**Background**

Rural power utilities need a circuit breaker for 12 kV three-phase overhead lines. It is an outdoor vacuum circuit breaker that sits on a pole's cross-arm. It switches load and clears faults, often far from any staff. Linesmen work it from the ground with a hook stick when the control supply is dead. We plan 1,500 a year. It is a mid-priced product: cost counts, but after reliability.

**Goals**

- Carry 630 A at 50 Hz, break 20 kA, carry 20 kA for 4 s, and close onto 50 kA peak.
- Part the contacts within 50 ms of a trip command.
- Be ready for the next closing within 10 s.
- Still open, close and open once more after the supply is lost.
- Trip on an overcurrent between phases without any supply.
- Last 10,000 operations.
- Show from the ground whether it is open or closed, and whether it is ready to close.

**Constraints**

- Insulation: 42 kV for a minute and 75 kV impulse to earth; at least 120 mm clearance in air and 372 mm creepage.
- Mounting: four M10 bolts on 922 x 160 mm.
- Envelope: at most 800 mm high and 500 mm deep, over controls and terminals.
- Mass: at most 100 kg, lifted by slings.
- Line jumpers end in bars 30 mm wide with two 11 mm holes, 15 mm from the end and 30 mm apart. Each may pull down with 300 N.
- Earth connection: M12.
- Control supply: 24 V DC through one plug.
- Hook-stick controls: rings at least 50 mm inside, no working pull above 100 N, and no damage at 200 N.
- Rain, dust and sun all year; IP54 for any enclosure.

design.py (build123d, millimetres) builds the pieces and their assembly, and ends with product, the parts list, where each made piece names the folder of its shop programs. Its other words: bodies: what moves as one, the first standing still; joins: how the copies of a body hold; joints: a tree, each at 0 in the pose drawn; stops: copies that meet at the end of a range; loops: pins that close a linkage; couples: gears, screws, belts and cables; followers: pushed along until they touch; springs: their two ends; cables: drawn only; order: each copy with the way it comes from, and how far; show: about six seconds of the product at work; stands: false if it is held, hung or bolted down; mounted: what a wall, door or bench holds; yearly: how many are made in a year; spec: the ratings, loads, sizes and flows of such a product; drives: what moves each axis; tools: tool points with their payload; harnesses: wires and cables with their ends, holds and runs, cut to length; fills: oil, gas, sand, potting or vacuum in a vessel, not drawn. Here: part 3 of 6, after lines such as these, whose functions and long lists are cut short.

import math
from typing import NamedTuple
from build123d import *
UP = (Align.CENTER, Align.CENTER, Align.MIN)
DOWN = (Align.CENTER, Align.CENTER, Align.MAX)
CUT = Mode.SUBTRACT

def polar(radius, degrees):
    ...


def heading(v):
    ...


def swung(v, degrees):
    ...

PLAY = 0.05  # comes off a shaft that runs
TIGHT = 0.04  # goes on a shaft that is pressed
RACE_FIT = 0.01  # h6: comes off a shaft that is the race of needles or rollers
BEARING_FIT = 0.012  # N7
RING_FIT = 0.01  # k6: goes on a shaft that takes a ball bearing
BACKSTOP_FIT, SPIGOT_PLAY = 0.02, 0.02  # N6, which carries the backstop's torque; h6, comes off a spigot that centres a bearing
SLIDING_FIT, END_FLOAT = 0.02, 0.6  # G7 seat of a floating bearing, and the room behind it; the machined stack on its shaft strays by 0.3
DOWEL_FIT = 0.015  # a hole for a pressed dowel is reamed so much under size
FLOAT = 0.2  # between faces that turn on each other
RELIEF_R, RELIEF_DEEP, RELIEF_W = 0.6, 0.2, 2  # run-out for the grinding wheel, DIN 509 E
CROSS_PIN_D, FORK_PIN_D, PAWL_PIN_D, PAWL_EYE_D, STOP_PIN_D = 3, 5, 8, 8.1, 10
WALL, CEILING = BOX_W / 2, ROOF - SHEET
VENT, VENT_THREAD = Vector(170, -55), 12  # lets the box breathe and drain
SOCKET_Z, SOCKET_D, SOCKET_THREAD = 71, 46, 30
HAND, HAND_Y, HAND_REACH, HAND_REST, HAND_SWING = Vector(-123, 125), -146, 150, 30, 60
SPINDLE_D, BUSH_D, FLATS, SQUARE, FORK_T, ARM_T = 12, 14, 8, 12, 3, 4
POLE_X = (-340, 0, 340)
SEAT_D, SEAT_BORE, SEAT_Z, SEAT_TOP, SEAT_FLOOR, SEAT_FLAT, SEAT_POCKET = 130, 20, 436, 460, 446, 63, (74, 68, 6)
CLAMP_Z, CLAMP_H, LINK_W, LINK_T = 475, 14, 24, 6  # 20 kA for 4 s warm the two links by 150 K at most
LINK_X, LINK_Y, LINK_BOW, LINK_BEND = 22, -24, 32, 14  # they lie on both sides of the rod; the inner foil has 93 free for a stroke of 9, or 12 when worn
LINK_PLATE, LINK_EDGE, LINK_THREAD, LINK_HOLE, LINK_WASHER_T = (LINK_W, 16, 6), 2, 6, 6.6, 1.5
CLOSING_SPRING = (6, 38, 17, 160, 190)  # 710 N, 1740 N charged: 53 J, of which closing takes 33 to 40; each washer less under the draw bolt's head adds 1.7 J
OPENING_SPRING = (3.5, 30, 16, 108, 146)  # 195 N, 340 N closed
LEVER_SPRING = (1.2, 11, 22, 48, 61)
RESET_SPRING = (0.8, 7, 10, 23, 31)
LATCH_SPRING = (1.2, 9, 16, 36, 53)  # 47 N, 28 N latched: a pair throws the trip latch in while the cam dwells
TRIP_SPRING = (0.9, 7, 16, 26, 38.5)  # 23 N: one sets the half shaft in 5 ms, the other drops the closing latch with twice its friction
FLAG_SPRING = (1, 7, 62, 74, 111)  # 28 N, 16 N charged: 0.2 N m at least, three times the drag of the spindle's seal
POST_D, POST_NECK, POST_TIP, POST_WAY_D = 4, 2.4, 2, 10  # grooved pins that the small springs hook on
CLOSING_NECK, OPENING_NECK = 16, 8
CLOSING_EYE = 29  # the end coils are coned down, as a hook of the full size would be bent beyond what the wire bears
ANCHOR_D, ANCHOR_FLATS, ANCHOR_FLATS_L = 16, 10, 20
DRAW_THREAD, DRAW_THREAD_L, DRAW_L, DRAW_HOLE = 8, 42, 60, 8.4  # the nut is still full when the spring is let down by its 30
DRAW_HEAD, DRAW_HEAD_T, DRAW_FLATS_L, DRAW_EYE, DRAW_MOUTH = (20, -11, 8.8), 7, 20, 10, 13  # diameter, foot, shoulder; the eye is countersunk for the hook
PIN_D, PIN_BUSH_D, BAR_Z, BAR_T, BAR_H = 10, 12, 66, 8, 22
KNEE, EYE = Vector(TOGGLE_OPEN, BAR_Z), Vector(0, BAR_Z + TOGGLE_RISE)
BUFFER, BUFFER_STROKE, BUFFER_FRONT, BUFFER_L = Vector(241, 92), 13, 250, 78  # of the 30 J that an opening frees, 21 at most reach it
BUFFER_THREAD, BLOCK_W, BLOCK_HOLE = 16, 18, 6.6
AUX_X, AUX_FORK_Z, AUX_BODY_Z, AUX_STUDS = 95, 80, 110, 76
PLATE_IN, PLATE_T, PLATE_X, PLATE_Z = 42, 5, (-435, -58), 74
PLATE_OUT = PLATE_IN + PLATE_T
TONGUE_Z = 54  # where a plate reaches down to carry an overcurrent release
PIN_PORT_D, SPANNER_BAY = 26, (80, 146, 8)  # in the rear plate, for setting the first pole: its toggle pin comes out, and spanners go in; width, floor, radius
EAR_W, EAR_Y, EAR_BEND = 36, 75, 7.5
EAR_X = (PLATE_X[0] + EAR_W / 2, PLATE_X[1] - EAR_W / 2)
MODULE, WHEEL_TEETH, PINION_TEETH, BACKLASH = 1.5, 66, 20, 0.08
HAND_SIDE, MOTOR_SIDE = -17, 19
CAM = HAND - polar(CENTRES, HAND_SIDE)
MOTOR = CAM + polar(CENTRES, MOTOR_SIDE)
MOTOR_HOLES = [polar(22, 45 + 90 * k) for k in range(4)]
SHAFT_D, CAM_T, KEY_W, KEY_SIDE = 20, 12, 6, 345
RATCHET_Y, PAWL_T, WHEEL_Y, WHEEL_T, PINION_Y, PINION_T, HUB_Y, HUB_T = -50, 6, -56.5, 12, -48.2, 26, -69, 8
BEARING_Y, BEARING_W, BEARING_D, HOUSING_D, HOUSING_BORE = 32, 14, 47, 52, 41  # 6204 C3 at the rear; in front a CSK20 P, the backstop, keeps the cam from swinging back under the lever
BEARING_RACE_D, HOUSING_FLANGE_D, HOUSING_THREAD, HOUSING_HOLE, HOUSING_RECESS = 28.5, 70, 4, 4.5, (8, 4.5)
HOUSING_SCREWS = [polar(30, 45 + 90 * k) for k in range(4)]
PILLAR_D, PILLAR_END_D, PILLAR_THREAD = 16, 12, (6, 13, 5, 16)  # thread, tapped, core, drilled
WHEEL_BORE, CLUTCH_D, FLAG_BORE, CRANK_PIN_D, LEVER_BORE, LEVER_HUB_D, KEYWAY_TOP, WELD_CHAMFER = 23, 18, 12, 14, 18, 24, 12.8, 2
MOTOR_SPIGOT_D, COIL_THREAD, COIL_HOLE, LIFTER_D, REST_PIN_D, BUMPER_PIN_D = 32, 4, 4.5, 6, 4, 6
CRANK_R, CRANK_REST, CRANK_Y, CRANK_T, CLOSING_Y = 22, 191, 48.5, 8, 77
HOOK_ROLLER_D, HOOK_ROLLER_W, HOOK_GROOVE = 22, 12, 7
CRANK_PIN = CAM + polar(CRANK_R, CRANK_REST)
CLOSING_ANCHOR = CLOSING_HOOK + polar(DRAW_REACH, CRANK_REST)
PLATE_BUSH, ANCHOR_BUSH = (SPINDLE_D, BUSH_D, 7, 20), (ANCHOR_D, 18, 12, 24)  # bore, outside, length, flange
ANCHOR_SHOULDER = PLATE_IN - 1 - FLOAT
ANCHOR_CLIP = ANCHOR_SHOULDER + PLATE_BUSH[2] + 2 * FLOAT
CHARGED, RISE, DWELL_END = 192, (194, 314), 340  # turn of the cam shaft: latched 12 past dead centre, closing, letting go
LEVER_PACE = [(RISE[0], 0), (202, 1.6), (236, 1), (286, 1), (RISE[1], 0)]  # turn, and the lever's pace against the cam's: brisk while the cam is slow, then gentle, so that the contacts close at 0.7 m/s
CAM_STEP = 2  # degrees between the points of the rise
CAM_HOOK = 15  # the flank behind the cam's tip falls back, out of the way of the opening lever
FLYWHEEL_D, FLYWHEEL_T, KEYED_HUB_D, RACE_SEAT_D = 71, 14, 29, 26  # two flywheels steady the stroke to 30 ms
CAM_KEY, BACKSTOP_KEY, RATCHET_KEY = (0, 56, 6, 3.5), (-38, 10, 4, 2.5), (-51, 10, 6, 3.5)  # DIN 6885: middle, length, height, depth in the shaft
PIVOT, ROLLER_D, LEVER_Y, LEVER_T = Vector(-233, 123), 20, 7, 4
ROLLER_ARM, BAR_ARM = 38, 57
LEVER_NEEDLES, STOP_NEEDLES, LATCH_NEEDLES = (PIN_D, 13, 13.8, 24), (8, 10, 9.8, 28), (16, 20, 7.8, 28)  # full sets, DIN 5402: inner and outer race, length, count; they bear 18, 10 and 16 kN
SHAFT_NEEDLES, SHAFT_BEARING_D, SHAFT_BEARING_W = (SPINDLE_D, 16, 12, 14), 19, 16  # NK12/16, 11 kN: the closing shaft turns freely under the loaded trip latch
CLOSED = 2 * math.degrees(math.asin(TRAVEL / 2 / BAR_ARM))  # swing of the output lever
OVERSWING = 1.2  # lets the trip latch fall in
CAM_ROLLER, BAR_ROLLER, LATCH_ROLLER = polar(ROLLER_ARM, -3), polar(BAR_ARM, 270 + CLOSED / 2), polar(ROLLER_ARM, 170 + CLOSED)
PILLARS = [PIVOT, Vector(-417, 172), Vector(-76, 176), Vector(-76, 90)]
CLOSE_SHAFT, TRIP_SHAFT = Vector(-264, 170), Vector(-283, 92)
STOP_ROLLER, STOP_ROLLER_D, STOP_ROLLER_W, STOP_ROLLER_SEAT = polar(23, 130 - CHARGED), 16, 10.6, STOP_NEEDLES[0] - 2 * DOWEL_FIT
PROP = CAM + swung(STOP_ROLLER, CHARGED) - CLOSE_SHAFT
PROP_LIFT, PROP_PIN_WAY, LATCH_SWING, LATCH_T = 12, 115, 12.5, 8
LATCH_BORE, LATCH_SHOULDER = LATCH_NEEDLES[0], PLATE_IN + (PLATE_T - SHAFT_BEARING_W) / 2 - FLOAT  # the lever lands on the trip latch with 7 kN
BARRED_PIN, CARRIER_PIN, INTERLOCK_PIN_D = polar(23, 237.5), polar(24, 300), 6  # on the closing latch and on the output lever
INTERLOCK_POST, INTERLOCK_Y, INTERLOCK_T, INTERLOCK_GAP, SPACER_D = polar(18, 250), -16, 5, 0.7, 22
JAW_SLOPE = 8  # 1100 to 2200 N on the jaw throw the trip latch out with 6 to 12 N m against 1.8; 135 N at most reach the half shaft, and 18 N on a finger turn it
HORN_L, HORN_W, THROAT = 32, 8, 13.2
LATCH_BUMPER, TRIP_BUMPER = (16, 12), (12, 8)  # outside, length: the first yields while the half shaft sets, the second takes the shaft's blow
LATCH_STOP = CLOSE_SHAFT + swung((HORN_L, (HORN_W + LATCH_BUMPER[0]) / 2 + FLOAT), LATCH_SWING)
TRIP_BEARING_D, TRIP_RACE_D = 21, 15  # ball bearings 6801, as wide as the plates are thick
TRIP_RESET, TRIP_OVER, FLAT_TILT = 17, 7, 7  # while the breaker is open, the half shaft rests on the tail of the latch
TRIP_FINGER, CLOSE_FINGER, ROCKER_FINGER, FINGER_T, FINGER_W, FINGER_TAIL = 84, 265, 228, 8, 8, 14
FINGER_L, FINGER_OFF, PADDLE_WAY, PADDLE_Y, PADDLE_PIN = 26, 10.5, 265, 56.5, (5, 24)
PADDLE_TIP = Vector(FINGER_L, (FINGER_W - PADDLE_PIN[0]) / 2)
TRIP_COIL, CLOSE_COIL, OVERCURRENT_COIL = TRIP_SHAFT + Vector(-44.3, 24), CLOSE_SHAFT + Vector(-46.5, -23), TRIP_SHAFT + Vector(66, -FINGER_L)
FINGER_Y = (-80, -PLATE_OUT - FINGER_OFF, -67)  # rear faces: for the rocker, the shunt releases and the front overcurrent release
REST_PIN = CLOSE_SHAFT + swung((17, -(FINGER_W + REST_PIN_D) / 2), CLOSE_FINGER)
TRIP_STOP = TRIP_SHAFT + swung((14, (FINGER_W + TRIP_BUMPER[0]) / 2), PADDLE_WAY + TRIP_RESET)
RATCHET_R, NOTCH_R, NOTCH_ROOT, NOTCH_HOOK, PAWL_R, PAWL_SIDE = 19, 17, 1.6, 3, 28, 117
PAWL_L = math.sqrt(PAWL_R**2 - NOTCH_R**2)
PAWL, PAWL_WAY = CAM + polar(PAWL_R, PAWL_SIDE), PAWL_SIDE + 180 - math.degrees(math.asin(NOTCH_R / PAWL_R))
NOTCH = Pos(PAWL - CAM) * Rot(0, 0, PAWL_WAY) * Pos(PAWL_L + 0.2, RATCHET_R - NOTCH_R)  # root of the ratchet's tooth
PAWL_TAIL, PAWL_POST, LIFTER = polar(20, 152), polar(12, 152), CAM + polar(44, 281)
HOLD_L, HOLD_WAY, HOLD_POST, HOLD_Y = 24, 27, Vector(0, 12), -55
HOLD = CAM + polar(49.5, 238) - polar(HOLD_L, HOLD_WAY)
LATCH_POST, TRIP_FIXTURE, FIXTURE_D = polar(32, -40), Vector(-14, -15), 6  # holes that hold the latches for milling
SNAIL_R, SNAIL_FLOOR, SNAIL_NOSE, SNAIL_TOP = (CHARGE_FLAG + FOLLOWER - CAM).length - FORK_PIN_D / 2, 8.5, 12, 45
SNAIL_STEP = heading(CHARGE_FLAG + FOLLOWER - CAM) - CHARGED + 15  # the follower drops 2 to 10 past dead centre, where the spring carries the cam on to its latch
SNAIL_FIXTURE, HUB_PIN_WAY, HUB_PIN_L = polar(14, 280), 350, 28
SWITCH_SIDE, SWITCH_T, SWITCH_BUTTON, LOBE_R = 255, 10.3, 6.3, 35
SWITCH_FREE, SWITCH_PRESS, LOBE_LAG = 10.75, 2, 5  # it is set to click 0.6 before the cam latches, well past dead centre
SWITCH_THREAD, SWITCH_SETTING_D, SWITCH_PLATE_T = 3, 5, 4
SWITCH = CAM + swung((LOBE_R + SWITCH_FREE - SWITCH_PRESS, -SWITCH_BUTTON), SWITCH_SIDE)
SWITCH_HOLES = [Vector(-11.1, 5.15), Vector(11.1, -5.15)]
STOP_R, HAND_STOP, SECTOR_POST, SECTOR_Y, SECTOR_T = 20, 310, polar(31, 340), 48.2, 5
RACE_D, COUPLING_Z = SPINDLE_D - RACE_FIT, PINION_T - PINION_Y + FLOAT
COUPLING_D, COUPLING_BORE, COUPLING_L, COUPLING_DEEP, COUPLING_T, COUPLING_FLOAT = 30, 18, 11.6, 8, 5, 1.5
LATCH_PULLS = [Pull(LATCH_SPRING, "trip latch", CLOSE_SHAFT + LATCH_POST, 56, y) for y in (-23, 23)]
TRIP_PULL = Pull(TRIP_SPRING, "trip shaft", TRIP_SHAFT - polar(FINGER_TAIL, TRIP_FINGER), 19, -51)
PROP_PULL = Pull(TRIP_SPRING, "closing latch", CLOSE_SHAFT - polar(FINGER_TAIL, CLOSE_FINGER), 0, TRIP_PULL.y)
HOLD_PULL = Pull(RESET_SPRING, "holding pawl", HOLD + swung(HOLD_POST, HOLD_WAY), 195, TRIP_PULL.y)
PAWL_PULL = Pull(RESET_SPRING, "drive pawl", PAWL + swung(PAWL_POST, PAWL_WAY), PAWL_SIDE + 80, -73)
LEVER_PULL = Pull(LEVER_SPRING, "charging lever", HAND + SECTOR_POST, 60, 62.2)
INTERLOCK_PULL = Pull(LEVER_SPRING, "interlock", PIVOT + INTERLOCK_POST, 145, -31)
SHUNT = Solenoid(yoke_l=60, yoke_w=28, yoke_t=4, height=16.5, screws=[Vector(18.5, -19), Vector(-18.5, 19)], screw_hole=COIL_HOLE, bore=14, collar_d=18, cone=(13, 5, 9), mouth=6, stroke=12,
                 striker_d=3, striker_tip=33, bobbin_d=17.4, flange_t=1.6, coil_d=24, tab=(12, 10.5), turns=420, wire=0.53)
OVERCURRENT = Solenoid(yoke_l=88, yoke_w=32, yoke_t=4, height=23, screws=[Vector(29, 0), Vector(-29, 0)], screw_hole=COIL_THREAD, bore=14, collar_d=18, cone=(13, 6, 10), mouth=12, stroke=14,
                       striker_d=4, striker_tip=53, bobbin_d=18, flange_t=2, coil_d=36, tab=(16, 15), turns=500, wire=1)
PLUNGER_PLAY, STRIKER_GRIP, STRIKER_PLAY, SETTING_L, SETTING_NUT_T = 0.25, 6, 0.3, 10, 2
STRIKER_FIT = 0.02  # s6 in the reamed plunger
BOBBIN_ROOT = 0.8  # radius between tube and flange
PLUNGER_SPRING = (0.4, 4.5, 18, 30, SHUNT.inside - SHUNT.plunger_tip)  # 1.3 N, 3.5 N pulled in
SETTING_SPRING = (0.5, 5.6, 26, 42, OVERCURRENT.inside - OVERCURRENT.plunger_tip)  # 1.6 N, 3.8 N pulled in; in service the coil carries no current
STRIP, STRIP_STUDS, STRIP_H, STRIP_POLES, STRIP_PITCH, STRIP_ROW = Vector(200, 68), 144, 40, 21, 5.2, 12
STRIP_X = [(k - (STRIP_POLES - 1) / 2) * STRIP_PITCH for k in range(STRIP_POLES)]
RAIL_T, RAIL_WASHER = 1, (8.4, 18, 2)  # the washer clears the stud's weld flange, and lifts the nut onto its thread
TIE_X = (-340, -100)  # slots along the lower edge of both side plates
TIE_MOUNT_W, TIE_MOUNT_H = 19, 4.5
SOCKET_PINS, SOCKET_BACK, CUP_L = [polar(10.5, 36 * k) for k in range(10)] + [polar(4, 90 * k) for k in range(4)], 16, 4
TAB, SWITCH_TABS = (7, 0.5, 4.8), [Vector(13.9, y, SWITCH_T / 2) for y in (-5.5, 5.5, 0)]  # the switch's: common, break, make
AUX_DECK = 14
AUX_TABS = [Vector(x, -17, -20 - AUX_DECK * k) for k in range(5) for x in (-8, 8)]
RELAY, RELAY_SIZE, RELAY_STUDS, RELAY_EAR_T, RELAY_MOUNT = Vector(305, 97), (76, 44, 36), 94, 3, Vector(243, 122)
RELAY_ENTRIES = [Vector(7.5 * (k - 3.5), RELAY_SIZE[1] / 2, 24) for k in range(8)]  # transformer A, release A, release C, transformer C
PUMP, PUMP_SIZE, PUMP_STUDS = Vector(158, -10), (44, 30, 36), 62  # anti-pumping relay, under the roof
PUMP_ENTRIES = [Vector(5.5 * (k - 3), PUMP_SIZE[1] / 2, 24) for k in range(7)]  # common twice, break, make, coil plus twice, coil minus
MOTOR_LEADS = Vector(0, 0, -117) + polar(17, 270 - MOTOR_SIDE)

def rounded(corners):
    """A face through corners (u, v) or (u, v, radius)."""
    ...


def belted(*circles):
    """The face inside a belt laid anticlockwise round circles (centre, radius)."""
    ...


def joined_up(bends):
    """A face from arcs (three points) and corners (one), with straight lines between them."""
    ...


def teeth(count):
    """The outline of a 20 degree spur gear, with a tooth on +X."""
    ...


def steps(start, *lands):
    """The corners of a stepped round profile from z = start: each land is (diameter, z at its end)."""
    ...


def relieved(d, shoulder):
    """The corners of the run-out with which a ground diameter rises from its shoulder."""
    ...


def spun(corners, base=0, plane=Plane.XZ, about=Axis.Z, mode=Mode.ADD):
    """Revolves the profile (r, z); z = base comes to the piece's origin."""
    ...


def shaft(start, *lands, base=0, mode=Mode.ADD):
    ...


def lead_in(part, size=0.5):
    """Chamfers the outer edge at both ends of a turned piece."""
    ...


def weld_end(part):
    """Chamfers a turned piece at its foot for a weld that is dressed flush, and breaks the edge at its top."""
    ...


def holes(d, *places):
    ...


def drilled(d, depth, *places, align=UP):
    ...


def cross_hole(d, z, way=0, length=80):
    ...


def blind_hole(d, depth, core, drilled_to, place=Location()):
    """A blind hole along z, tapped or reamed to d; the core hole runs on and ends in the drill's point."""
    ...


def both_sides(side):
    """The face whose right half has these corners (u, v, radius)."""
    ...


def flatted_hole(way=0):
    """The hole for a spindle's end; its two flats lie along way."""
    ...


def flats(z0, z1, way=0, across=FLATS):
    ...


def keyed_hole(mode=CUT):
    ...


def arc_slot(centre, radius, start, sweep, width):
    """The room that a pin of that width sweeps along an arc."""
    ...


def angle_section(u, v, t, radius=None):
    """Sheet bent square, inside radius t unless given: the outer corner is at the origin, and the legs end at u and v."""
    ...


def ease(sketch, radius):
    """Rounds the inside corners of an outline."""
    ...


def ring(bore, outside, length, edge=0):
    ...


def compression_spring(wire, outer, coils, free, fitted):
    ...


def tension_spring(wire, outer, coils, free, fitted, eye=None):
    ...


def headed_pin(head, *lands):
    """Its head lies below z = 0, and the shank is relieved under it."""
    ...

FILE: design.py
# ---- Spring unit. Along a shaft, z is the distance in front of the box's middle plane.

def side_plate(way, openings, rear=False):
    """Its inner face is z = 0, and it thickens and bends its two ears toward way. openings: (diameter, places)."""
    (left, right), bend = PLATE_X, CEILING - PLATE_T - EAR_BEND - 0.5
    tongue = [(OVERCURRENT_COIL.X + side * OVERCURRENT.yoke_l / 2, z, 6) for side, z in ((-1, PLATE_Z), (-1, TONGUE_Z), (1, TONGUE_Z), (1, PLATE_Z))]
    width, floor, radius = SPANNER_BAY
    bay = [(POLE_X[0] + side * width / 2, z, radius) for side, z in ((1, bend - 5), (1, floor), (-1, floor), (-1, bend - 5)) if rear]
    with BuildPart() as part:
        with BuildSketch():
            add(rounded([(left, PLATE_Z + 20, 6), (left + 20, PLATE_Z, 6), *tongue, (right, PLATE_Z, 6), (right, bend), (right - EAR_W, bend), (right - EAR_W, bend - 5, 2), (right - EAR_W - 6, bend - 5, 2),
                         (right - EAR_W - 6, CEILING - 1, 3), (-282, CEILING - 1, 3), (-282, bend - 5, 3), *bay, (left + EAR_W, bend - 5, 3), (left + EAR_W, bend), (left, bend)]))
            holes(HOUSING_D, CAM)
            holes(HOUSING_THREAD, *[CAM + p for p in HOUSING_SCREWS])
            holes(BUSH_D, HAND)
            holes(SHAFT_BEARING_D - BEARING_FIT, CLOSE_SHAFT)
            holes(TRIP_BEARING_D - BEARING_FIT, TRIP_SHAFT)
            holes(COIL_HOLE, *[OVERCURRENT_COIL + p for p in OVERCURRENT.screws])
            holes(PILLAR_END_D, *PILLARS)
            with Locations(*[(x, PLATE_Z + 1.5 * PLATE_T) for x in TIE_X]):
                RectangleRounded(8, PLATE_T, 1.5, mode=CUT)  # for cable ties
            for d, places in openings:
                holes(d, *places)
            if rear:
                holes(PIN_PORT_D, EYE + Vector(POLE_X[0], 0))
                with Locations(MOTOR):
                    Circle(28.5, mode=CUT)
                    Rectangle(52, 40, align=(Align.CENTER, Align.MIN), mode=CUT)
        extrude(amount=way * PLATE_T)
        for x in EAR_X:
            extrude(Plane.YZ.offset(x) * Pos(CEILING, 0) * angle_section(bend - CEILING, way * (EAR_Y + 11 - PLATE_IN), PLATE_T, EAR_BEND), EAR_W / 2, both=True)
            drilled(10, PLATE_T, Pos(x, CEILING, way * (EAR_Y - PLATE_IN)) * Rot(90, 0, 0))
    return part.part


COIL_HOLES = [coil + ear for coil in (TRIP_COIL, CLOSE_COIL) for ear in SHUNT.screws]


def make_front_plate():
    return side_plate(1, [(MOTOR_SPIGOT_D + 0.1, [MOTOR]), (5.5, [MOTOR + swung(p, MOTOR_SIDE) for p in MOTOR_HOLES]), (BUSH_D, [CLOSING_ANCHOR]), (PAWL_PIN_D, [HOLD]),
                          (COIL_THREAD, COIL_HOLES), (POST_D, [pull.anchor for pull in (LATCH_PULLS[0], TRIP_PULL, PROP_PULL, HOLD_PULL, INTERLOCK_PULL)]),
                          (LIFTER_D - DOWEL_FIT, [LIFTER]), (REST_PIN_D - DOWEL_FIT, [REST_PIN]), (BUMPER_PIN_D + 0.1, [LATCH_STOP])])


def make_rear_plate():
    return side_plate(-1, [(ANCHOR_BUSH[1], [CLOSING_ANCHOR]), (STOP_PIN_D - DOWEL_FIT, [HAND + polar(STOP_R, HAND_STOP)]), (POST_D, [LATCH_PULLS[1].anchor, LEVER_PULL.anchor]),
                           (BUMPER_PIN_D - DOWEL_FIT, [LATCH_STOP, TRIP_STOP]), (SWITCH_SETTING_D, [SWITCH + swung(p, SWITCH_SIDE + 90) for p in SWITCH_HOLES])], rear=True)


def make_switch_plate():
    """Takes the screws of the motor's switch, which is set in the rear plate's wide holes."""
    with BuildPart() as part:
        with BuildSketch():
            add(belted(*[(p, 6) for p in SWITCH_HOLES]))
            holes(SWITCH_THREAD, *SWITCH_HOLES)
        extrude(amount=SWITCH_PLATE_T)
    return part.part


def make_pillar():
    end = PLATE_OUT - 0.5
    with BuildPart() as part:
        shaft(-end, (PILLAR_END_D - PLAY, -PLATE_IN), (PILLAR_D - PLAY, PLATE_IN), (PILLAR_END_D - PLAY, end))
        lead_in(part)
        blind_hole(*PILLAR_THREAD, level(-end))
        blind_hole(*PILLAR_THREAD, level(end) * OVER)
    return part.part


def make_spring_anchor():
    """Rocks in a bush in each side plate. The draw bolt passes through its rear end, behind which a nut stretches the closing spring or lets it down."""
    end, d = -CLOSING_Y - ANCHOR_FLATS_L / 2, SPINDLE_D - PLAY
    with BuildPart() as part:
        shaft(end, (ANCHOR_D - PLAY, ANCHOR_SHOULDER), (d, ANCHOR_CLIP), (9, ANCHOR_CLIP + 1.15), (d, ANCHOR_CLIP + 3.5))  # clip DIN 6799 9
        lead_in(part)
        flats(end, end + ANCHOR_FLATS_L, 90, ANCHOR_FLATS)
        cross_hole(DRAW_HOLE, -CLOSING_Y)
    return part.part


def make_draw_bolt():
    """The closing spring hooks into its eye."""
    head, foot, shoulder = DRAW_HEAD
    with BuildPart() as part:
        shaft(foot, (head, shoulder), (DRAW_THREAD, DRAW_L))
        lead_in(part, 1)
        flats(foot, foot + DRAW_FLATS_L, 90, DRAW_HEAD_T)
        with Locations(*[Rot(0, way, 0) * Pos(0, 0, DRAW_HEAD_T / 2) for way in (90, -90)]):
            CounterSinkHole(DRAW_EYE / 2, DRAW_MOUTH / 2, DRAW_HEAD_T, 90)
    return part.part


def make_bearing_housing(seat=BEARING_D - BACKSTOP_FIT, end_float=0):
    """Centred in its plate by a sliding spigot and screwed to it, so that nothing squeezes the bearing's seat."""
    with BuildPart() as part:
        shaft(BEARING_Y, (HOUSING_FLANGE_D, PLATE_IN), (HOUSING_D - SPIGOT_PLAY, PLATE_OUT + end_float), base=BEARING_Y)
        lead_in(part)
        drilled(seat, BEARING_W + end_float, (0, 0))
        drilled(HOUSING_BORE, PLATE_OUT, (0, 0))
        drilled(HOUSING_HOLE, PLATE_IN - BEARING_Y, *HOUSING_SCREWS)
        drilled(*HOUSING_RECESS, *HOUSING_SCREWS)
    return part.part


def make_floating_housing():
    """The backstop locates the cam shaft; the rear bearing's outer ring slides in this seat."""
    return make_bearing_housing(BEARING_D + SLIDING_FIT, END_FLOAT)


def make_cam_shaft():
    with BuildPart() as part:
        shaft(-CRANK_Y - CRANK_T, (SHAFT_D - PLAY, -CRANK_Y), (RACE_SEAT_D, -BEARING_Y - BEARING_W), (SHAFT_D + RING_FIT, BEARING_Y + BEARING_W),
              (SHAFT_D - PLAY, -HUB_Y), (FLAG_BORE - PLAY, HUB_T - HUB_Y))
        weld_end(part)
        for y, length, _, deep in (CAM_KEY, BACKSTOP_KEY, RATCHET_KEY):
            with BuildSketch(Plane(polar(SHAFT_D / 2 - deep, KEY_SIDE), x_dir=(0, 0, 1), z_dir=polar(1, KEY_SIDE))):
                with Locations((-y, 0)):
                    SlotCenterToCenter(length, KEY_W)
            extrude(amount=KEY_W, mode=CUT)
        cross_hole(CROSS_PIN_D, HUB_T / 2 - HUB_Y, HUB_PIN_WAY)
    return part.part


def make_crank():
    """Its lobe presses the motor's cut-off switch when the spring is charged."""
    with BuildPart() as part:
        with BuildSketch():
            add(belted(((0, 0), 17), (polar(LOBE_R - 14, SWITCH_SIDE - CHARGED - LOBE_LAG), 14), (CRANK_PIN - CAM, 10.5)))
            holes(SHAFT_D, (0, 0))
            holes(CRANK_PIN_D, CRANK_PIN - CAM)
        extrude(amount=CRANK_T)
    return part.part


def make_crank_pin():
    """Carries the hook roller."""
    near, far = [CLOSING_Y - CRANK_Y + side * (HOOK_ROLLER_W / 2 + FLOAT) for side in (-1, 1)]
    d = PIN_D - PLAY
    with BuildPart() as part:
        spun([(0, 0), *steps(0, (CRANK_PIN_D - PLAY, CRANK_T), (16, near)), *relieved(d, near), *steps(near + RELIEF_W, (d, far), (8, far + 1.05), (d, far + 3)), (0, far + 3)])  # clip DIN 6799 8
        weld_end(part)
    return part.part


def make_hook_roller():
    """The hook of the closing spring lies still in its groove, and the pin turns in its bush."""
    with BuildPart() as part:
        shaft(-HOOK_ROLLER_W / 2, (HOOK_ROLLER_D, -HOOK_GROOVE / 2), (CLOSING_NECK, HOOK_GROOVE / 2), (HOOK_ROLLER_D, HOOK_ROLLER_W / 2))
        lead_in(part)
        drilled(PIN_BUSH_D, HOOK_ROLLER_W, (0, 0), align=Align.CENTER)
    return part.part


def lever_swing(turn):
    """How far the cam has swung the output lever at that turn of its shaft; the contact springs are pressed where the crank pulls hardest."""
    gone = whole = 0
    for (start, first), (end, last) in zip(LEVER_PACE, LEVER_PACE[1:]):
        share = min(max((turn - start) / (end - start), 0), 1)
        gone += (end - start) * share * (first + (last - first) * share / 2)
        whole += (end - start) * (first + last) / 2
    return (CLOSED + OVERSWING) * gone / whole


def cam_point(turn):
    """The point of the cam that the roller touches at that turn."""
    roller = lambda a: swung(PIVOT + swung(CAM_ROLLER, -lever_swing(a)) - CAM, -a)
    return roller(turn) + polar(ROLLER_D / 2, heading(roller(turn + 0.01) - roller(turn - 0.01)) - 90)


def make_cam():
    start, top, tip = cam_point(RISE[0]), cam_point(RISE[1]), cam_point(DWELL_END)
    foot = polar(start.length, heading(tip) + CAM_HOOK)
    with BuildPart() as part:
        with BuildSketch() as outline:
            with BuildLine():
                Spline(*[cam_point(turn) for turn in range(RISE[0], RISE[1] + 1, CAM_STEP)])
                ThreePointArc(top, cam_point((RISE[1] + DWELL_END) / 2), tip)
                Line(tip, foot)
                ThreePointArc(foot, cam_point(90), start)
            make_face()
            ease(outline, 5.5)
            keyed_hole()
            holes(STOP_ROLLER_SEAT, STOP_ROLLER)
        extrude(amount=CAM_T)
    return part.part


def make_stop_roller():
    return ring(STOP_NEEDLES[1], STOP_ROLLER_D, STOP_ROLLER_W, 0.5)  # runs between cam and flywheel, and meets the closing latch with 4 kN


def make_flywheel():
    """Its hub spaces the cam from the bearing."""
    end, rim, hub = BEARING_Y - CAM_T / 2, FLYWHEEL_D / 2, KEYED_HUB_D / 2
    near, far = end - 1 - FLYWHEEL_T, end - 1
    with BuildPart() as part:
        spun([(0, 0), (hub, 0), (hub, near, RELIEF_R), (rim, near, 1), (rim, far, 1), (hub, far), (RACE_SEAT_D / 2, end), (0, end)])
        with BuildSketch():
            keyed_hole(Mode.ADD)
        extrude(amount=end, mode=CUT)
    return part.part


def ratchet_notch():
    """The room in front of the tooth: its face overhangs, its root is relieved, and the pawl's nose rests on a ridge."""
    root = polar(2 * NOTCH_ROOT, 90 - NOTCH_HOOK)
    return NOTCH * rounded([polar(8, 270 - NOTCH_HOOK), (root.X, root.Y, NOTCH_ROOT), (-6, -0.15, 3), (-16, 2), (-16, -8)])


def make_ratchet():
    """One tooth, which the drive pawl picks up once a turn."""
    foot = RATCHET_Y + BEARING_Y + BEARING_W
    with BuildPart() as part:
        spun([(0, foot), (RACE_SEAT_D / 2, foot), (KEYED_HUB_D / 2, foot + 1), (KEYED_HUB_D / 2, 0, RELIEF_R), *steps(0, (2 * RATCHET_R, PAWL_T)), (0, PAWL_T)])
        with BuildSketch():
            keyed_hole(Mode.ADD)
        extrude(amount=PAWL_T, both=True, mode=CUT)
        extrude(Pos(0, 0, -FLOAT) * ratchet_notch(), PAWL_T + FLOAT, mode=CUT)
    return part.part

def make_charging_wheel():
    with BuildPart() as part:
        with BuildSketch():
            add(teeth(WHEEL_TEETH))
            holes(WHEEL_BORE, (0, 0))
            holes(PAWL_PIN_D, PAWL - CAM)
            holes(POST_WAY_D, PAWL + swung(PAWL_POST, PAWL_WAY - 7) - CAM)  # the pawl's spring post passes
            holes(POST_D, PAWL_PULL.anchor - CAM)
        extrude(amount=WHEEL_T)
    return part.part


def make_pinion():
    with BuildPart() as part:
        with BuildSketch():
            add(teeth(PINION_TEETH))
            holes(CLUTCH_D - DOWEL_FIT, (0, 0))  # N6 for the roller clutch
        extrude(amount=PINION_T)
    return part.part


def make_drive_pawl():
    """Its nose is hooked, so that the load draws it in. A fixed pin lifts it out 10 degrees past dead centre, so that the wheel runs on freely."""
    with BuildPart() as part:
        with BuildSketch() as outline:
            tip = Vector(PAWL_L, RATCHET_R - NOTCH_R)
            heel = tip + polar(5, 270 - NOTCH_HOOK)
            add(rounded([(0, -7), (heel.X, heel.Y, 0.5), (tip.X, tip.Y, 0.5), (0, tip.Y)]))
            add(belted(((0, 0), 7.5), (PAWL_TAIL, 3.5)))
            ease(outline, 2)
            holes(PAWL_EYE_D, (0, 0))
            holes(POST_D, PAWL_POST)
        extrude(amount=PAWL_T)
    return part.part


def make_holding_pawl():
    with BuildPart() as part:
        with BuildSketch() as outline:
            add(belted(((0, 0), 7.5), ((HOLD_L, 0), 0.5)))
            add(belted(((0, 0), 6), (HOLD_POST, 4.5)))
            ease(outline, 3.5)
            holes(PAWL_EYE_D, (0, 0))
            holes(POST_D, HOLD_POST)
        extrude(amount=PAWL_T)
    return part.part


def make_pawl_pin():
    return headed_pin(12, (PAWL_PIN_D + TIGHT, 19))


def make_pawl_spacer():
    return ring(PAWL_PIN_D + 0.2, 12, -HOLD_Y - PLATE_OUT - FLOAT)


def make_flag_hub():
    """Keeps the wheel on the cam shaft. Its rim is a snail: the charge pointer rides on it until the crank is past dead centre, drops off its step, and is lifted again as the breaker closes."""
    with BuildPart() as part:
        with BuildSketch() as outline:
            add(belted(((0, 0), SNAIL_FLOOR), (polar(SNAIL_R - SNAIL_NOSE, SNAIL_TOP), SNAIL_NOSE)))
            add(joined_up([[Vector()], [polar(SNAIL_R, way) for way in (SNAIL_STEP, (SNAIL_STEP + SNAIL_TOP) / 2, SNAIL_TOP)]]))
            ease(outline, 1.5)
            holes(FLAG_BORE, (0, 0))
            holes(FIXTURE_D, SNAIL_FIXTURE)
        extrude(amount=HUB_T)
        cross_hole(CROSS_PIN_D, HUB_T / 2, HUB_PIN_WAY)
    return part.part


def make_hand_shaft():
    """Runs in a bush in each side plate; the two lugs on its head take the coupling disc."""
    d, back, end = RACE_D, -SECTOR_Y - SECTOR_T, COUPLING_Z + COUPLING_L
    with BuildPart() as part:
        spun([(0, back - 3), *steps(back - 3, (d, back - 0.95), (7, back), (d, COUPLING_Z - RELIEF_W)),
              *[(r, -z, *radius) for r, z, *radius in relieved(d, -COUPLING_Z)[::-1]], *steps(COUPLING_Z, (COUPLING_D, end)), (0, end)])
        lead_in(part)
        flats(back - 3, -SECTOR_Y, HAND_REST)
        drilled(COUPLING_BORE, COUPLING_DEEP, (0, 0, end), align=DOWN)
        flats(end - COUPLING_DEEP, end)
    return part.part


def make_coupling_disc():
    """An Oldham disc: it slides one way on the flats of the lever's spindle and the other on the hand shaft's lugs, so that the unit may hang off the wall's boss."""
    with BuildPart() as part:
        with BuildSketch():
            Circle(COUPLING_D / 2 + COUPLING_FLOAT)
            RectangleRounded(FLATS + FLOAT, SPINDLE_D + 2 * COUPLING_FLOAT, COUPLING_FLOAT, mode=CUT)
            with PolarLocations(COUPLING_BORE / 2 - COUPLING_FLOAT, 2):
                RectangleRounded(COUPLING_D / 2, FLATS + FLOAT, RELIEF_R, align=(Align.MIN, Align.CENTER), mode=CUT)
        extrude(amount=COUPLING_T)
    return part.part


def make_stop_sector():
    with BuildPart() as part:
        with BuildSketch():
            add(belted(((0, 0), 11), (polar(STOP_R, HAND_STOP), 10.5), (SECTOR_POST, 5.5), (polar(STOP_R, HAND_STOP + HAND_SWING), 10.5)))
            arc_slot(Vector(), STOP_R, HAND_STOP, HAND_SWING, STOP_PIN_D + 0.3)
            holes(POST_D, SECTOR_POST)
            flatted_hole(HAND_REST)
        extrude(amount=SECTOR_T)
    return part.part


def make_lever_cheek():
    with BuildPart() as part:
        with BuildSketch() as outline:
            add(belted(((0, 0), 16), (BAR_ROLLER, 10), (CAM_ROLLER - Vector(0, 2.5), 11)))
            add(belted(((0, 0), 16), (LATCH_ROLLER, 10)))
            ease(outline, 4)
            holes(LEVER_HUB_D + 0.2, (0, 0))
            holes(PIN_D, CAM_ROLLER, BAR_ROLLER, LATCH_ROLLER)
            holes(INTERLOCK_PIN_D - DOWEL_FIT, CARRIER_PIN)
        extrude(amount=LEVER_T)
    return part.part


def make_lever_hub():
    end = LEVER_Y + LEVER_T
    with BuildPart() as part:
        shaft(-end, (LEVER_HUB_D, -LEVER_Y), (28, LEVER_Y), (LEVER_HUB_D, end))
        lead_in(part)
        drilled(LEVER_BORE, 2 * end, (0, 0, -end))
    return part.part


def make_lever_spacer():
    return ring(PILLAR_D + 0.2, SPACER_D, PLATE_IN - LEVER_Y - LEVER_T - FLOAT)


def make_interlock_hub():
    return make_lever_spacer()  # spaces the lever from the front plate


def make_interlock_pawl():
    """Its spring draws it after the closing lever, under the pin of the closing latch, where it bars a second stroke; while a ring is still pulled, it waits beside that pin."""
    barred = swung(CLOSE_SHAFT + BARRED_PIN - PIVOT, CLOSED)
    heel = heading(CARRIER_PIN) + math.degrees(math.asin((5 + INTERLOCK_PIN_D / 2) / CARRIER_PIN.length))
    with BuildPart() as part:
        with BuildSketch() as outline:
            add(belted(((0, 0), 16), (barred, 5)))
            Circle(barred.length - INTERLOCK_PIN_D / 2 - INTERLOCK_GAP, mode=Mode.INTERSECT)
            add(belted(((0, 0), 5), (polar(CARRIER_PIN.length, heel), 5)))
            add(belted(((0, 0), 10), (INTERLOCK_POST, 5)))
            ease(outline, 2)
            holes(SPACER_D + 0.2, (0, 0))
            holes(POST_D, INTERLOCK_POST)
        extrude(amount=INTERLOCK_T)
    return part.part


def make_latch_spacer():
    return ring(LATCH_BORE + 0.2, SPACER_D, LATCH_SHOULDER - LATCH_T / 2 - FLOAT)


def make_lever_roller():
    return ring(LEVER_NEEDLES[1], ROLLER_D, 2 * (LEVER_Y - FLOAT), 0.5)


def make_trip_latch():
    """A hook whose jaw slopes, so that the roller throws it out as soon as the half shaft lets its tail pass."""
    half_shaft = TRIP_SHAFT - CLOSE_SHAFT
    lead = heading(half_shaft) + math.degrees(math.asin(SPINDLE_D / 2 / half_shaft.length)) - LATCH_SWING
    held = PIVOT + swung(LATCH_ROLLER, -CLOSED) - CLOSE_SHAFT
    jaw = [(*tuple(swung(held + swung(p, heading(held) - JAW_SLOPE), -LATCH_SWING))[:2], r) for p, r in (((ROLLER_D / 2, 6), 0), ((ROLLER_D / 2, -THROAT), 8), ((-12, -THROAT), 8), ((-12, 6), 0))]
    with BuildPart() as part:
        with BuildSketch() as outline:
            add(rounded([(10, -3), (-8, 7), (-46, -25, 12), (-46, -54, 10), polar(68, lead), polar(84, lead), polar(84, lead + LATCH_SWING + 1.5), *jaw]))
            add(belted(((0, 0), 14), (LATCH_POST, 5)))
            add(belted(((0, 0), HORN_W / 2), ((HORN_L + 3, 0), HORN_W / 2)))  # meets the bumper
            Circle(half_shaft.length - 0.5, mode=Mode.INTERSECT)
            arc_slot(PIVOT - CLOSE_SHAFT, ROLLER_ARM, 165, 65, ROLLER_D)  # the flank that rides on the roller
            ease(outline, 4)
            holes(LATCH_NEEDLES[1], (0, 0))
            holes(POST_D, LATCH_POST)
            holes(FIXTURE_D, TRIP_FIXTURE)
        extrude(amount=LATCH_T)
    return part.part


def make_closing_latch():
    """A prop that stops the roller on the cam."""
    with BuildPart() as part:
        with BuildSketch() as outline:
            add(belted(((0, 0), 9), (PROP, 4.5)))
            Circle(PROP.length - STOP_ROLLER_D / 2, mode=Mode.INTERSECT)
            add(belted(((0, 0), 12), (BARRED_PIN, 6)))
            ease(outline, 3)
            holes(FIXTURE_D, PROP / 3)
            holes(LATCH_BORE, (0, 0))
            holes(INTERLOCK_PIN_D - DOWEL_FIT, BARRED_PIN)
        extrude(amount=LATCH_T)
        cross_hole(CROSS_PIN_D, LATCH_T / 2, PROP_PIN_WAY)
    return part.part


def make_finger():
    """Of aluminium, as the half shaft must set while the cam dwells."""
    with BuildPart() as part:
        with BuildSketch() as outline:
            Circle(10)
            add(belted(((-FINGER_TAIL, 0), FINGER_W / 2), ((FINGER_L, 0), FINGER_W / 2)))
            ease(outline, 2)
            holes(SPINDLE_D, (0, 0))
            holes(POST_D, (-FINGER_TAIL, 0))
        extrude(amount=FINGER_T)
        cross_hole(CROSS_PIN_D, FINGER_T / 2, 90)
    return part.part


def make_trip_paddle():
    """Keeps close to the rear plate, clear of the closing spring; its pin reaches out to the rear overcurrent release."""
    with BuildPart() as part:
        with BuildSketch() as outline:
            Circle(10)
            Rectangle(FINGER_L, FINGER_W, align=(Align.MIN, Align.CENTER))
            with Locations(PADDLE_TIP):
                Circle(6)
            ease(outline, 2)
            holes(SPINDLE_D, (0, 0))
            holes(PADDLE_PIN[0] - DOWEL_FIT, PADDLE_TIP)
        extrude(amount=FINGER_T)
        cross_hole(CROSS_PIN_D, FINGER_T / 2, 90)
    return part.part


TRIP_CLIPS = [y for rear in (PLATE_OUT, -PLATE_IN) for y in (rear + 1.3, rear - PLATE_T - FLOAT)]  # rear faces, on both sides of each bearing
CLOSING_PINS = [(FINGER_T / 2 - y, way + 90) for y, way in ((FINGER_Y[0], ROCKER_FINGER), (FINGER_Y[1], CLOSE_FINGER), (-LEVER_Y, PROP_PIN_WAY - 90))]
TRIP_ARMS = list(zip((*FINGER_Y, PADDLE_Y), (TRIP_FINGER, TRIP_FINGER, PADDLE_WAY, PADDLE_WAY)))
TRIP_PINS = [(FINGER_T / 2 - y, way + 90) for y, way in TRIP_ARMS]
HALF_SIDE, HALF_W = heading(CLOSE_SHAFT - TRIP_SHAFT) + FLAT_TILT, LATCH_T + 4


def make_closing_shaft():
    """Its body carries both latches, and stands between the rings of its needle bearings."""
    d, body = RACE_D, (LATCH_BORE - RACE_FIT) / 2
    side = lambda end: [(body, LATCH_SHOULDER - 0.6), (body - 0.6, LATCH_SHOULDER), *relieved(d, LATCH_SHOULDER), *steps(LATCH_SHOULDER + RELIEF_W, (d, end)), (0, end)]
    with BuildPart() as part:
        spun([(r, -z, *radius) for r, z, *radius in side(LATCH_SHOULDER + SHAFT_BEARING_W + 1)[::-1]] + side(FINGER_T - FINGER_Y[0]))
        lead_in(part)
        for z, way in CLOSING_PINS:
            cross_hole(CROSS_PIN_D, z, way)
    return part.part


def make_trip_shaft():
    d = SPINDLE_D - PLAY
    with BuildPart() as part:
        shaft(-PADDLE_Y, *[land for y in TRIP_CLIPS for land in ((d, -y), (9, 1.15 - y))], (d, FINGER_T - FINGER_Y[0]))
        lead_in(part)
        for z, way in TRIP_PINS:
            cross_hole(CROSS_PIN_D, z, way)
        with Locations(Rot(0, 0, HALF_SIDE)):
            Box(SPINDLE_D, 2 * SPINDLE_D, HALF_W, align=(Align.MIN, Align.CENTER, Align.CENTER), mode=CUT)  # halved where the latch's tail passes
    return part.part


def make_closing_spring():
    return tension_spring(*CLOSING_SPRING, eye=CLOSING_EYE)


def make_opening_spring():
    return tension_spring(*OPENING_SPRING)


def make_latch_bumper():
    return ring(BUMPER_PIN_D, *LATCH_BUMPER)


def make_trip_bumper():
    return ring(BUMPER_PIN_D, *TRIP_BUMPER)


def make_lever_spring():
    return tension_spring(*LEVER_SPRING)


def make_reset_spring():
    return tension_spring(*RESET_SPRING)


def make_latch_spring():
    return tension_spring(*LATCH_SPRING)


def make_flag_spring():
    return tension_spring(*FLAG_SPRING)


def make_trip_spring():
    return tension_spring(*TRIP_SPRING)


# ---- Solenoids. The yoke lies on z = 0 with its axis along x; the other pieces have the axis along z.

def make_coil_yoke(size=SHUNT):
    """A folded U that closes the flux round the winding."""
    foot, half = size.yoke_t + size.bend + 1, size.yoke_w / 2
    with BuildPart() as part:
        extrude(Plane.XZ * Pos(size.yoke_l / 2, 0) * angle_section(-size.yoke_l / 2, foot, size.yoke_t, size.bend), half, both=True)
        with BuildSketch(Plane.YZ.offset(size.inside)):
            add(both_sides([(half, foot, 0), (half, size.height, 2), (size.bore / 2 - 2, size.height + size.liner_d / 2 + size.yoke_t, 4)]))
            holes(size.yoke_bore, (0, size.height))
        extrude(amount=size.yoke_t)
        mirror(about=Plane.YZ)
        for ear in [screw for screw in size.screws if abs(screw.Y) > half]:
            extrude(belted((ear, COIL_HOLE), ((ear.X, 0), COIL_HOLE)), size.yoke_t)
        drilled(size.screw_hole, size.yoke_t, *size.screws)
    return part.part


def make_coil_tab(size=SHUNT):
    """Tab 4.8 x 0.5 for a push-on receptacle. Its blade points to -x; the bobbin's flange flows through the inner hole."""
    anchor = (size.yoke_l - size.coil_l - size.flange_t) / 2
    blade, half = TAB[0], TAB[2] / 2
    with BuildPart() as part:
        with BuildSketch():
            add(Rot(0, 0, -90) * both_sides([(half - 0.8, -blade, 0.5), (half, 1 - blade, 0.5), (half, anchor + 3.5, 0.5)]))
            holes(1.4, (3.2 - blade, 0))
            holes(1.2, (anchor, 0))
        extrude(amount=TAB[1])
    return part.part


def tab_seats(size):
    return [Plane(root - Vector(0, TAB[1] / 2), (0, 0, 1), (0, 1, 0)).location for root in size.tab_roots]


def make_coil_bobbin(size=SHUNT):
    """Moulded over its two tabs; the feet of its flanges stand on the yoke."""
    inner, outer, end, reach = size.coil_l / 2, size.coil_l / 2 + size.flange_t, size.inside - 0.1, size.coil_d - 1
    corner = size.coil_d / 2 + 0.5 - size.tab[1]
    left, right = [Vector(side * (size.tab[0] + 3.5 - corner), size.tab[1]) for side in (-1, 1)]
    toe, foot, draft = size.coil_d / 2 - 1.5, size.yoke_t + 2.1 - size.height, reach / 80
    tube, bore = size.bobbin_d / 2, size.liner_d / 2 + 0.1
    with BuildPart() as part:
        for start, parting, width in ((0, 0, size.parting_step), (size.parting_step, right.Y, reach)):  # the mould parts on the axis, and steps up to the tabs
            with BuildSketch(Plane.YZ.offset(start)):
                add(Pos(parting, 0) * both_sides([(0.5, inner, 0), (reach, inner + draft, 0), (reach, outer - draft, 0), (0.5, outer, 0)]))
            extrude(amount=width)
        mirror(about=Plane.YZ)
        extrude(belted((right, corner), (left, corner), ((-toe, foot), 2), ((toe, foot), 2)), end, mode=Mode.INTERSECT)
        spun([(0, 0), (tube, 0), (tube, inner + FLOAT, BOBBIN_ROOT), (tube + 1, inner + FLOAT), (tube + 1, outer - FLOAT), (tube, outer - FLOAT, BOBBIN_ROOT), (tube, end), (0, end)])
        Cone(bore, bore + end / 100, end, align=UP, mode=CUT)
        mirror(about=Plane.XY)
        add([seat * make_coil_tab(size) for seat in tab_seats(size)], mode=CUT)
    return part.part


def make_release_winding(size=SHUNT):
    """The room that the turns fill, and the two ends, which are soldered under the tabs."""
    tube, rim, half = size.bobbin_d / 2, size.coil_d / 2, size.coil_l / 2
    with BuildPart() as part:
        spun([(tube, -half, BOBBIN_ROOT), (rim, -half), (rim, half), (tube, half, BOBBIN_ROOT)])
        with Locations((0, size.tab[1] - (TAB[1] + size.wire) / 2, 1.5 - half)):
            Box(2 * size.tab[0] + TAB[2], size.wire, size.wire)
        Cylinder(tube, size.coil_l, mode=CUT)
    return part.part


def make_coil_liner(size=SHUNT):
    return ring(size.bore, size.liner_d, size.yoke_l - size.yoke_t, 0.2)  # keeps the plunger off the yoke


def make_coil_stop(size=SHUNT):
    """The fixed pole, pressed into yoke and liner; the spring lies behind its hollow cone."""
    large, small, length = size.cone
    with BuildPart() as part:
        shaft(size.mouth, (size.bore + TIGHT, size.inside), (size.yoke_bore + 1.5 * TIGHT, size.yoke_l / 2), (size.collar_d, size.stop_end))
        lead_in(part, 0.2)
        spun([(0, size.mouth), (large / 2, size.mouth), *steps(size.mouth + length, (small, size.inside), (size.striker_d + STRIKER_PLAY, size.stop_end)), (0, size.stop_end)], mode=CUT)
    return part.part


def make_coil_plunger(size=SHUNT):
    """It lands on its shoulder, so that the cones stay apart and don't stick."""
    (large, small, length), tip = size.cone, size.plunger_tip
    tail = -size.yoke_l / 2 - size.stroke - 2
    with BuildPart() as part:
        spun([(0, tail), *steps(tail, (size.bore - PLUNGER_PLAY, tip - length)), (large / 2 - 0.1, tip - length), (small / 2 - 0.1, tip), (0, tip)])
        chamfer(part.edges().sort_by(Axis.Z)[0], 0.5)
        drilled(size.spigot_d, STRIKER_GRIP, (0, 0, tip), align=DOWN)
    return part.part


def striker(size, *groove):
    """Not magnetic; pressed into the plunger as far as its shoulder."""
    with BuildPart() as part:
        shaft(size.plunger_tip - STRIKER_GRIP + 1, (size.spigot_d + STRIKER_FIT, size.plunger_tip), *groove, (size.striker_d, size.striker_tip))
        lead_in(part, size.striker_d / 10)
    return part.part


def make_striker():
    return striker(SHUNT, (SHUNT.striker_d, SHUNT.stop_end), (2.3, SHUNT.stop_end + 0.7))  # a clip DIN 6799 2.3 stops the return stroke


def make_plunger_spring():
    return compression_spring(*PLUNGER_SPRING)


def make_overcurrent_yoke():
    return make_coil_yoke(OVERCURRENT)


def make_overcurrent_tab():
    return make_coil_tab(OVERCURRENT)


def make_overcurrent_bobbin():
    return make_coil_bobbin(OVERCURRENT)


def make_overcurrent_winding():
    return make_release_winding(OVERCURRENT)


def make_overcurrent_liner():
    return make_coil_liner(OVERCURRENT)


def make_overcurrent_stop():
    return make_coil_stop(OVERCURRENT)


def make_overcurrent_plunger():
    return make_coil_plunger(OVERCURRENT)


def make_overcurrent_striker():
    return striker(OVERCURRENT)  # two nuts, locked on its M4 end, set the air gap


def make_setting_spring():
    return compression_spring(*SETTING_SPRING)


# ---- Bought units

def make_motor():
    """Built to order for short duty: shorter than a stock 56 mm motor, with a plain hardened shaft that is the race of the clutch and bears 600 N from the side"""
    with BuildPart() as part:
        shaft(-117, (16, -115), (52, -50), (56, 0), (MOTOR_SPIGOT_D, 4))
        drilled(15.2, 14, (0, 0, -10))
        drilled(5, 10, *MOTOR_HOLES, align=DOWN)
        with Locations(MOTOR_LEADS):
            Cylinder(5, 2, align=UP)  # grommet of its two leads
    return part.part


def make_motor_shaft():
    seat, clip = -PINION_Y - PLATE_IN - FLOAT, PINION_T - PINION_Y - PLATE_IN + FLOAT
    with BuildPart() as part:
        shaft(-10, (15, seat), (SPINDLE_D, clip), (9, clip + 1.15), (SPINDLE_D, clip + 3))
    return part.part


def make_motor_switch():
    """V3 snap-action switch"""
    with BuildPart() as part:
        with BuildSketch():
            RectangleRounded(27.8, 15.9, 1)
            holes(3.1, *SWITCH_HOLES)
        extrude(amount=SWITCH_T)
        drilled(3.4, 6, Pos(SWITCH_BUTTON, 7.95, SWITCH_T / 2) * Rot(90, 0, 0))
        with Locations(*SWITCH_TABS):
            Box(*TAB, align=(Align.MIN, Align.CENTER, Align.CENTER))
    return part.part


def make_motor_switch_plunger():
    with BuildPart() as part:
        with Locations(Pos(SWITCH_BUTTON, SWITCH_FREE, SWITCH_T / 2) * Rot(90, 0, 0)):
            Cylinder(1.6, 6, align=UP)
        fillet(part.edges().group_by(Axis.Y)[-1], 1)
    return part.part


def make_auxiliary_switch():
    """A stack of rotary contacts that hangs from its flange at z = 0"""
    height = CEILING - AUX_BODY_Z
    with BuildPart() as part:
        Box(30, AUX_STUDS + 16, 3, align=DOWN)
        drilled(7.5, 3, (0, -AUX_STUDS / 2), (0, AUX_STUDS / 2), align=DOWN)
        Box(40, 34, height, align=DOWN)
        with Locations(*[(0, 0, -12 - AUX_DECK * k) for k in range(6)]):
            Box(40, 52, 2, align=DOWN)  # barriers between the terminals
        with Locations(*[way * Pos(tab) * Rot(0, 0, -90) for way in (Location(), HALF_TURN) for tab in AUX_TABS]):
            Box(*TAB, align=(Align.MIN, Align.CENTER, Align.CENTER))
        drilled(SPINDLE_D + 0.1, 30, (0, 0, -height))
    return part.part


def make_auxiliary_shaft():
    """z = 0 is the underside of its fork."""
    with BuildPart() as part:
        shaft(-3, (SPINDLE_D, -0.95), (7, 0), (SPINDLE_D, AUX_BODY_Z - AUX_FORK_Z + 30))
        flats(-3, FORK_T, 90)
    return part.part


def make_terminal_strip():
    """Push-in blocks between two end stops on a DIN rail 35 x 7.5, whose back is z = 0"""
    hat = [(13.5, 0, 0), (13.5, -6.5, 0), (17.5, -6.5, 0), (17.5, -7.5, 0), (12.5, -7.5, 0), (12.5, -RAIL_T, 0)]
    block = both_sides([(17.5, -7.5, 0), (17.5, -4, 0), (24, -4, 1), (24, -26, 2), (17, -STRIP_H, 1)])
    with BuildPart() as part:
        extrude(Plane.YZ * both_sides(hat), STRIP_STUDS / 2 + 10, both=True)
        drilled(7.5, RAIL_T, (-STRIP_STUDS / 2, 0), (STRIP_STUDS / 2, 0), align=DOWN)
        with Locations((0, 0, -7.5)):
            Box(STRIP_POLES * STRIP_PITCH + 12, 42, 20, align=DOWN)
        for x in STRIP_X:
            extrude(Plane.YZ.offset(x) * block, STRIP_PITCH / 2 - 0.1, both=True)
        with Locations((0, 0, -STRIP_H)), GridLocations(STRIP_PITCH, 2 * STRIP_ROW, STRIP_POLES, 2):
            Box(4, 4, 10, align=UP, mode=CUT)
    return part.part


def relay_case(size, studs, entries):
    with BuildPart() as part:
        Box(studs + 16, 24, RELAY_EAR_T, align=UP)
        drilled(7.5, RELAY_EAR_T, (-studs / 2, 0), (studs / 2, 0))
        Box(*size, align=UP)
        with Locations(*entries):
            Box(4, 10, 4, align=(Align.CENTER, Align.MAX, Align.CENTER), mode=CUT)
    return part.part


def make_anti_pumping_relay():
    return relay_case(PUMP_SIZE, PUMP_STUDS, PUMP_ENTRIES)


def make_overcurrent_relay():
    """Powered by the transformers, which it keeps short-circuited until the set current has stood for the set time; then it feeds their current, rectified, to the releases"""
    return relay_case(RELAY_SIZE, RELAY_STUDS, RELAY_ENTRIES)


def make_tie_mount():
    with BuildPart() as part:
        Box(TIE_MOUNT_W, TIE_MOUNT_W, 1.8, align=UP)
        Box(9, 6, TIE_MOUNT_H, align=UP)
        with Locations((0, 0, 1.8)):
            Box(5, 6, 1.5, align=UP, mode=CUT)
    return part.part


def make_control_socket():
    with BuildPart() as part:
        shaft(-SOCKET_BACK, (SOCKET_THREAD, 0), (SOCKET_D, 3), (39, 11))
        drilled(30, 7, (0, 0, 4))
        with Locations(*SOCKET_PINS):
            Cylinder(0.8, 10, align=UP)
            Cylinder(1.2, SOCKET_BACK + CUP_L, align=DOWN)  # solder cups
    return part.part


def make_socket_cap():
    with BuildPart() as part:
        spun([(19.5, 0), (SOCKET_D / 2, 0), (SOCKET_D / 2, 12, 1.5), (5, 12), (5, 13.5, 1), (0, 13.5), (0, 8.5), (19.5, 8.5)])
        with Locations(*[polar(17, 45 + 90 * k) + Vector(0, 0, 10) for k in (1, 2, 3)]):
            Cylinder(2.5, 2, align=UP, mode=CUT)
            add(make_screw(2, 1, 3.8, 2, 0.6, 1.5))
        with Locations(polar(17, 45) + Vector(0, 0, 11)):
            Cylinder(3.5, 17, align=UP)  # peg for the keeper chain
    return part.part


def make_buffer():
    with BuildPart() as part:
        shaft(-BUFFER_L, (13, 6 - BUFFER_L), (BUFFER_THREAD, -3), (13, 0))
        drilled(5, 24, (0, 0), align=DOWN)
    return part.part


def make_buffer_rod():
    """z = 0 is the face of its button."""
    with BuildPart() as part:
        shaft(-30, (4.8, -5), (10, 0))
    return part.part


def make_flexible_link():
    height, tip, bow, bend = CLAMP_Z - SEAT_FLOOR, LINK_Y - LINK_PLATE[1] / 2, LINK_BOW, LINK_BEND
    with BuildPart() as part:
        extrude(Plane.YZ * rounded([(tip, 0), (bow, 0, bend), (bow, height, bend), (tip, height), (tip, height - LINK_T), (bow - LINK_T, height - LINK_T, bend - LINK_T),
                                    (bow - LINK_T, LINK_T, bend - LINK_T), (tip, LINK_T)]), LINK_W / 2, both=True)
        drilled(LINK_HOLE, height, (0, LINK_Y))
    return part.part


def make_getter():
    with BuildPart() as part:
        Box(4, 12, 0.8, align=DOWN)
    return part.part


def make_vent():
    with BuildPart() as part:
        shaft(-10, (VENT_THREAD, 0), (17, 7))
        add(hexagon(VENT_THREAD, 3))
        drilled(6, 15.5, (0, 0, -10))
        cross_hole(2, 4.4, length=20)
    return part.part


# ---- Standard parts

ACROSS_FLATS = {4: 7, 6: 10, 8: 13, 12: 18, 16: 24, 20: 30, 30: 36}
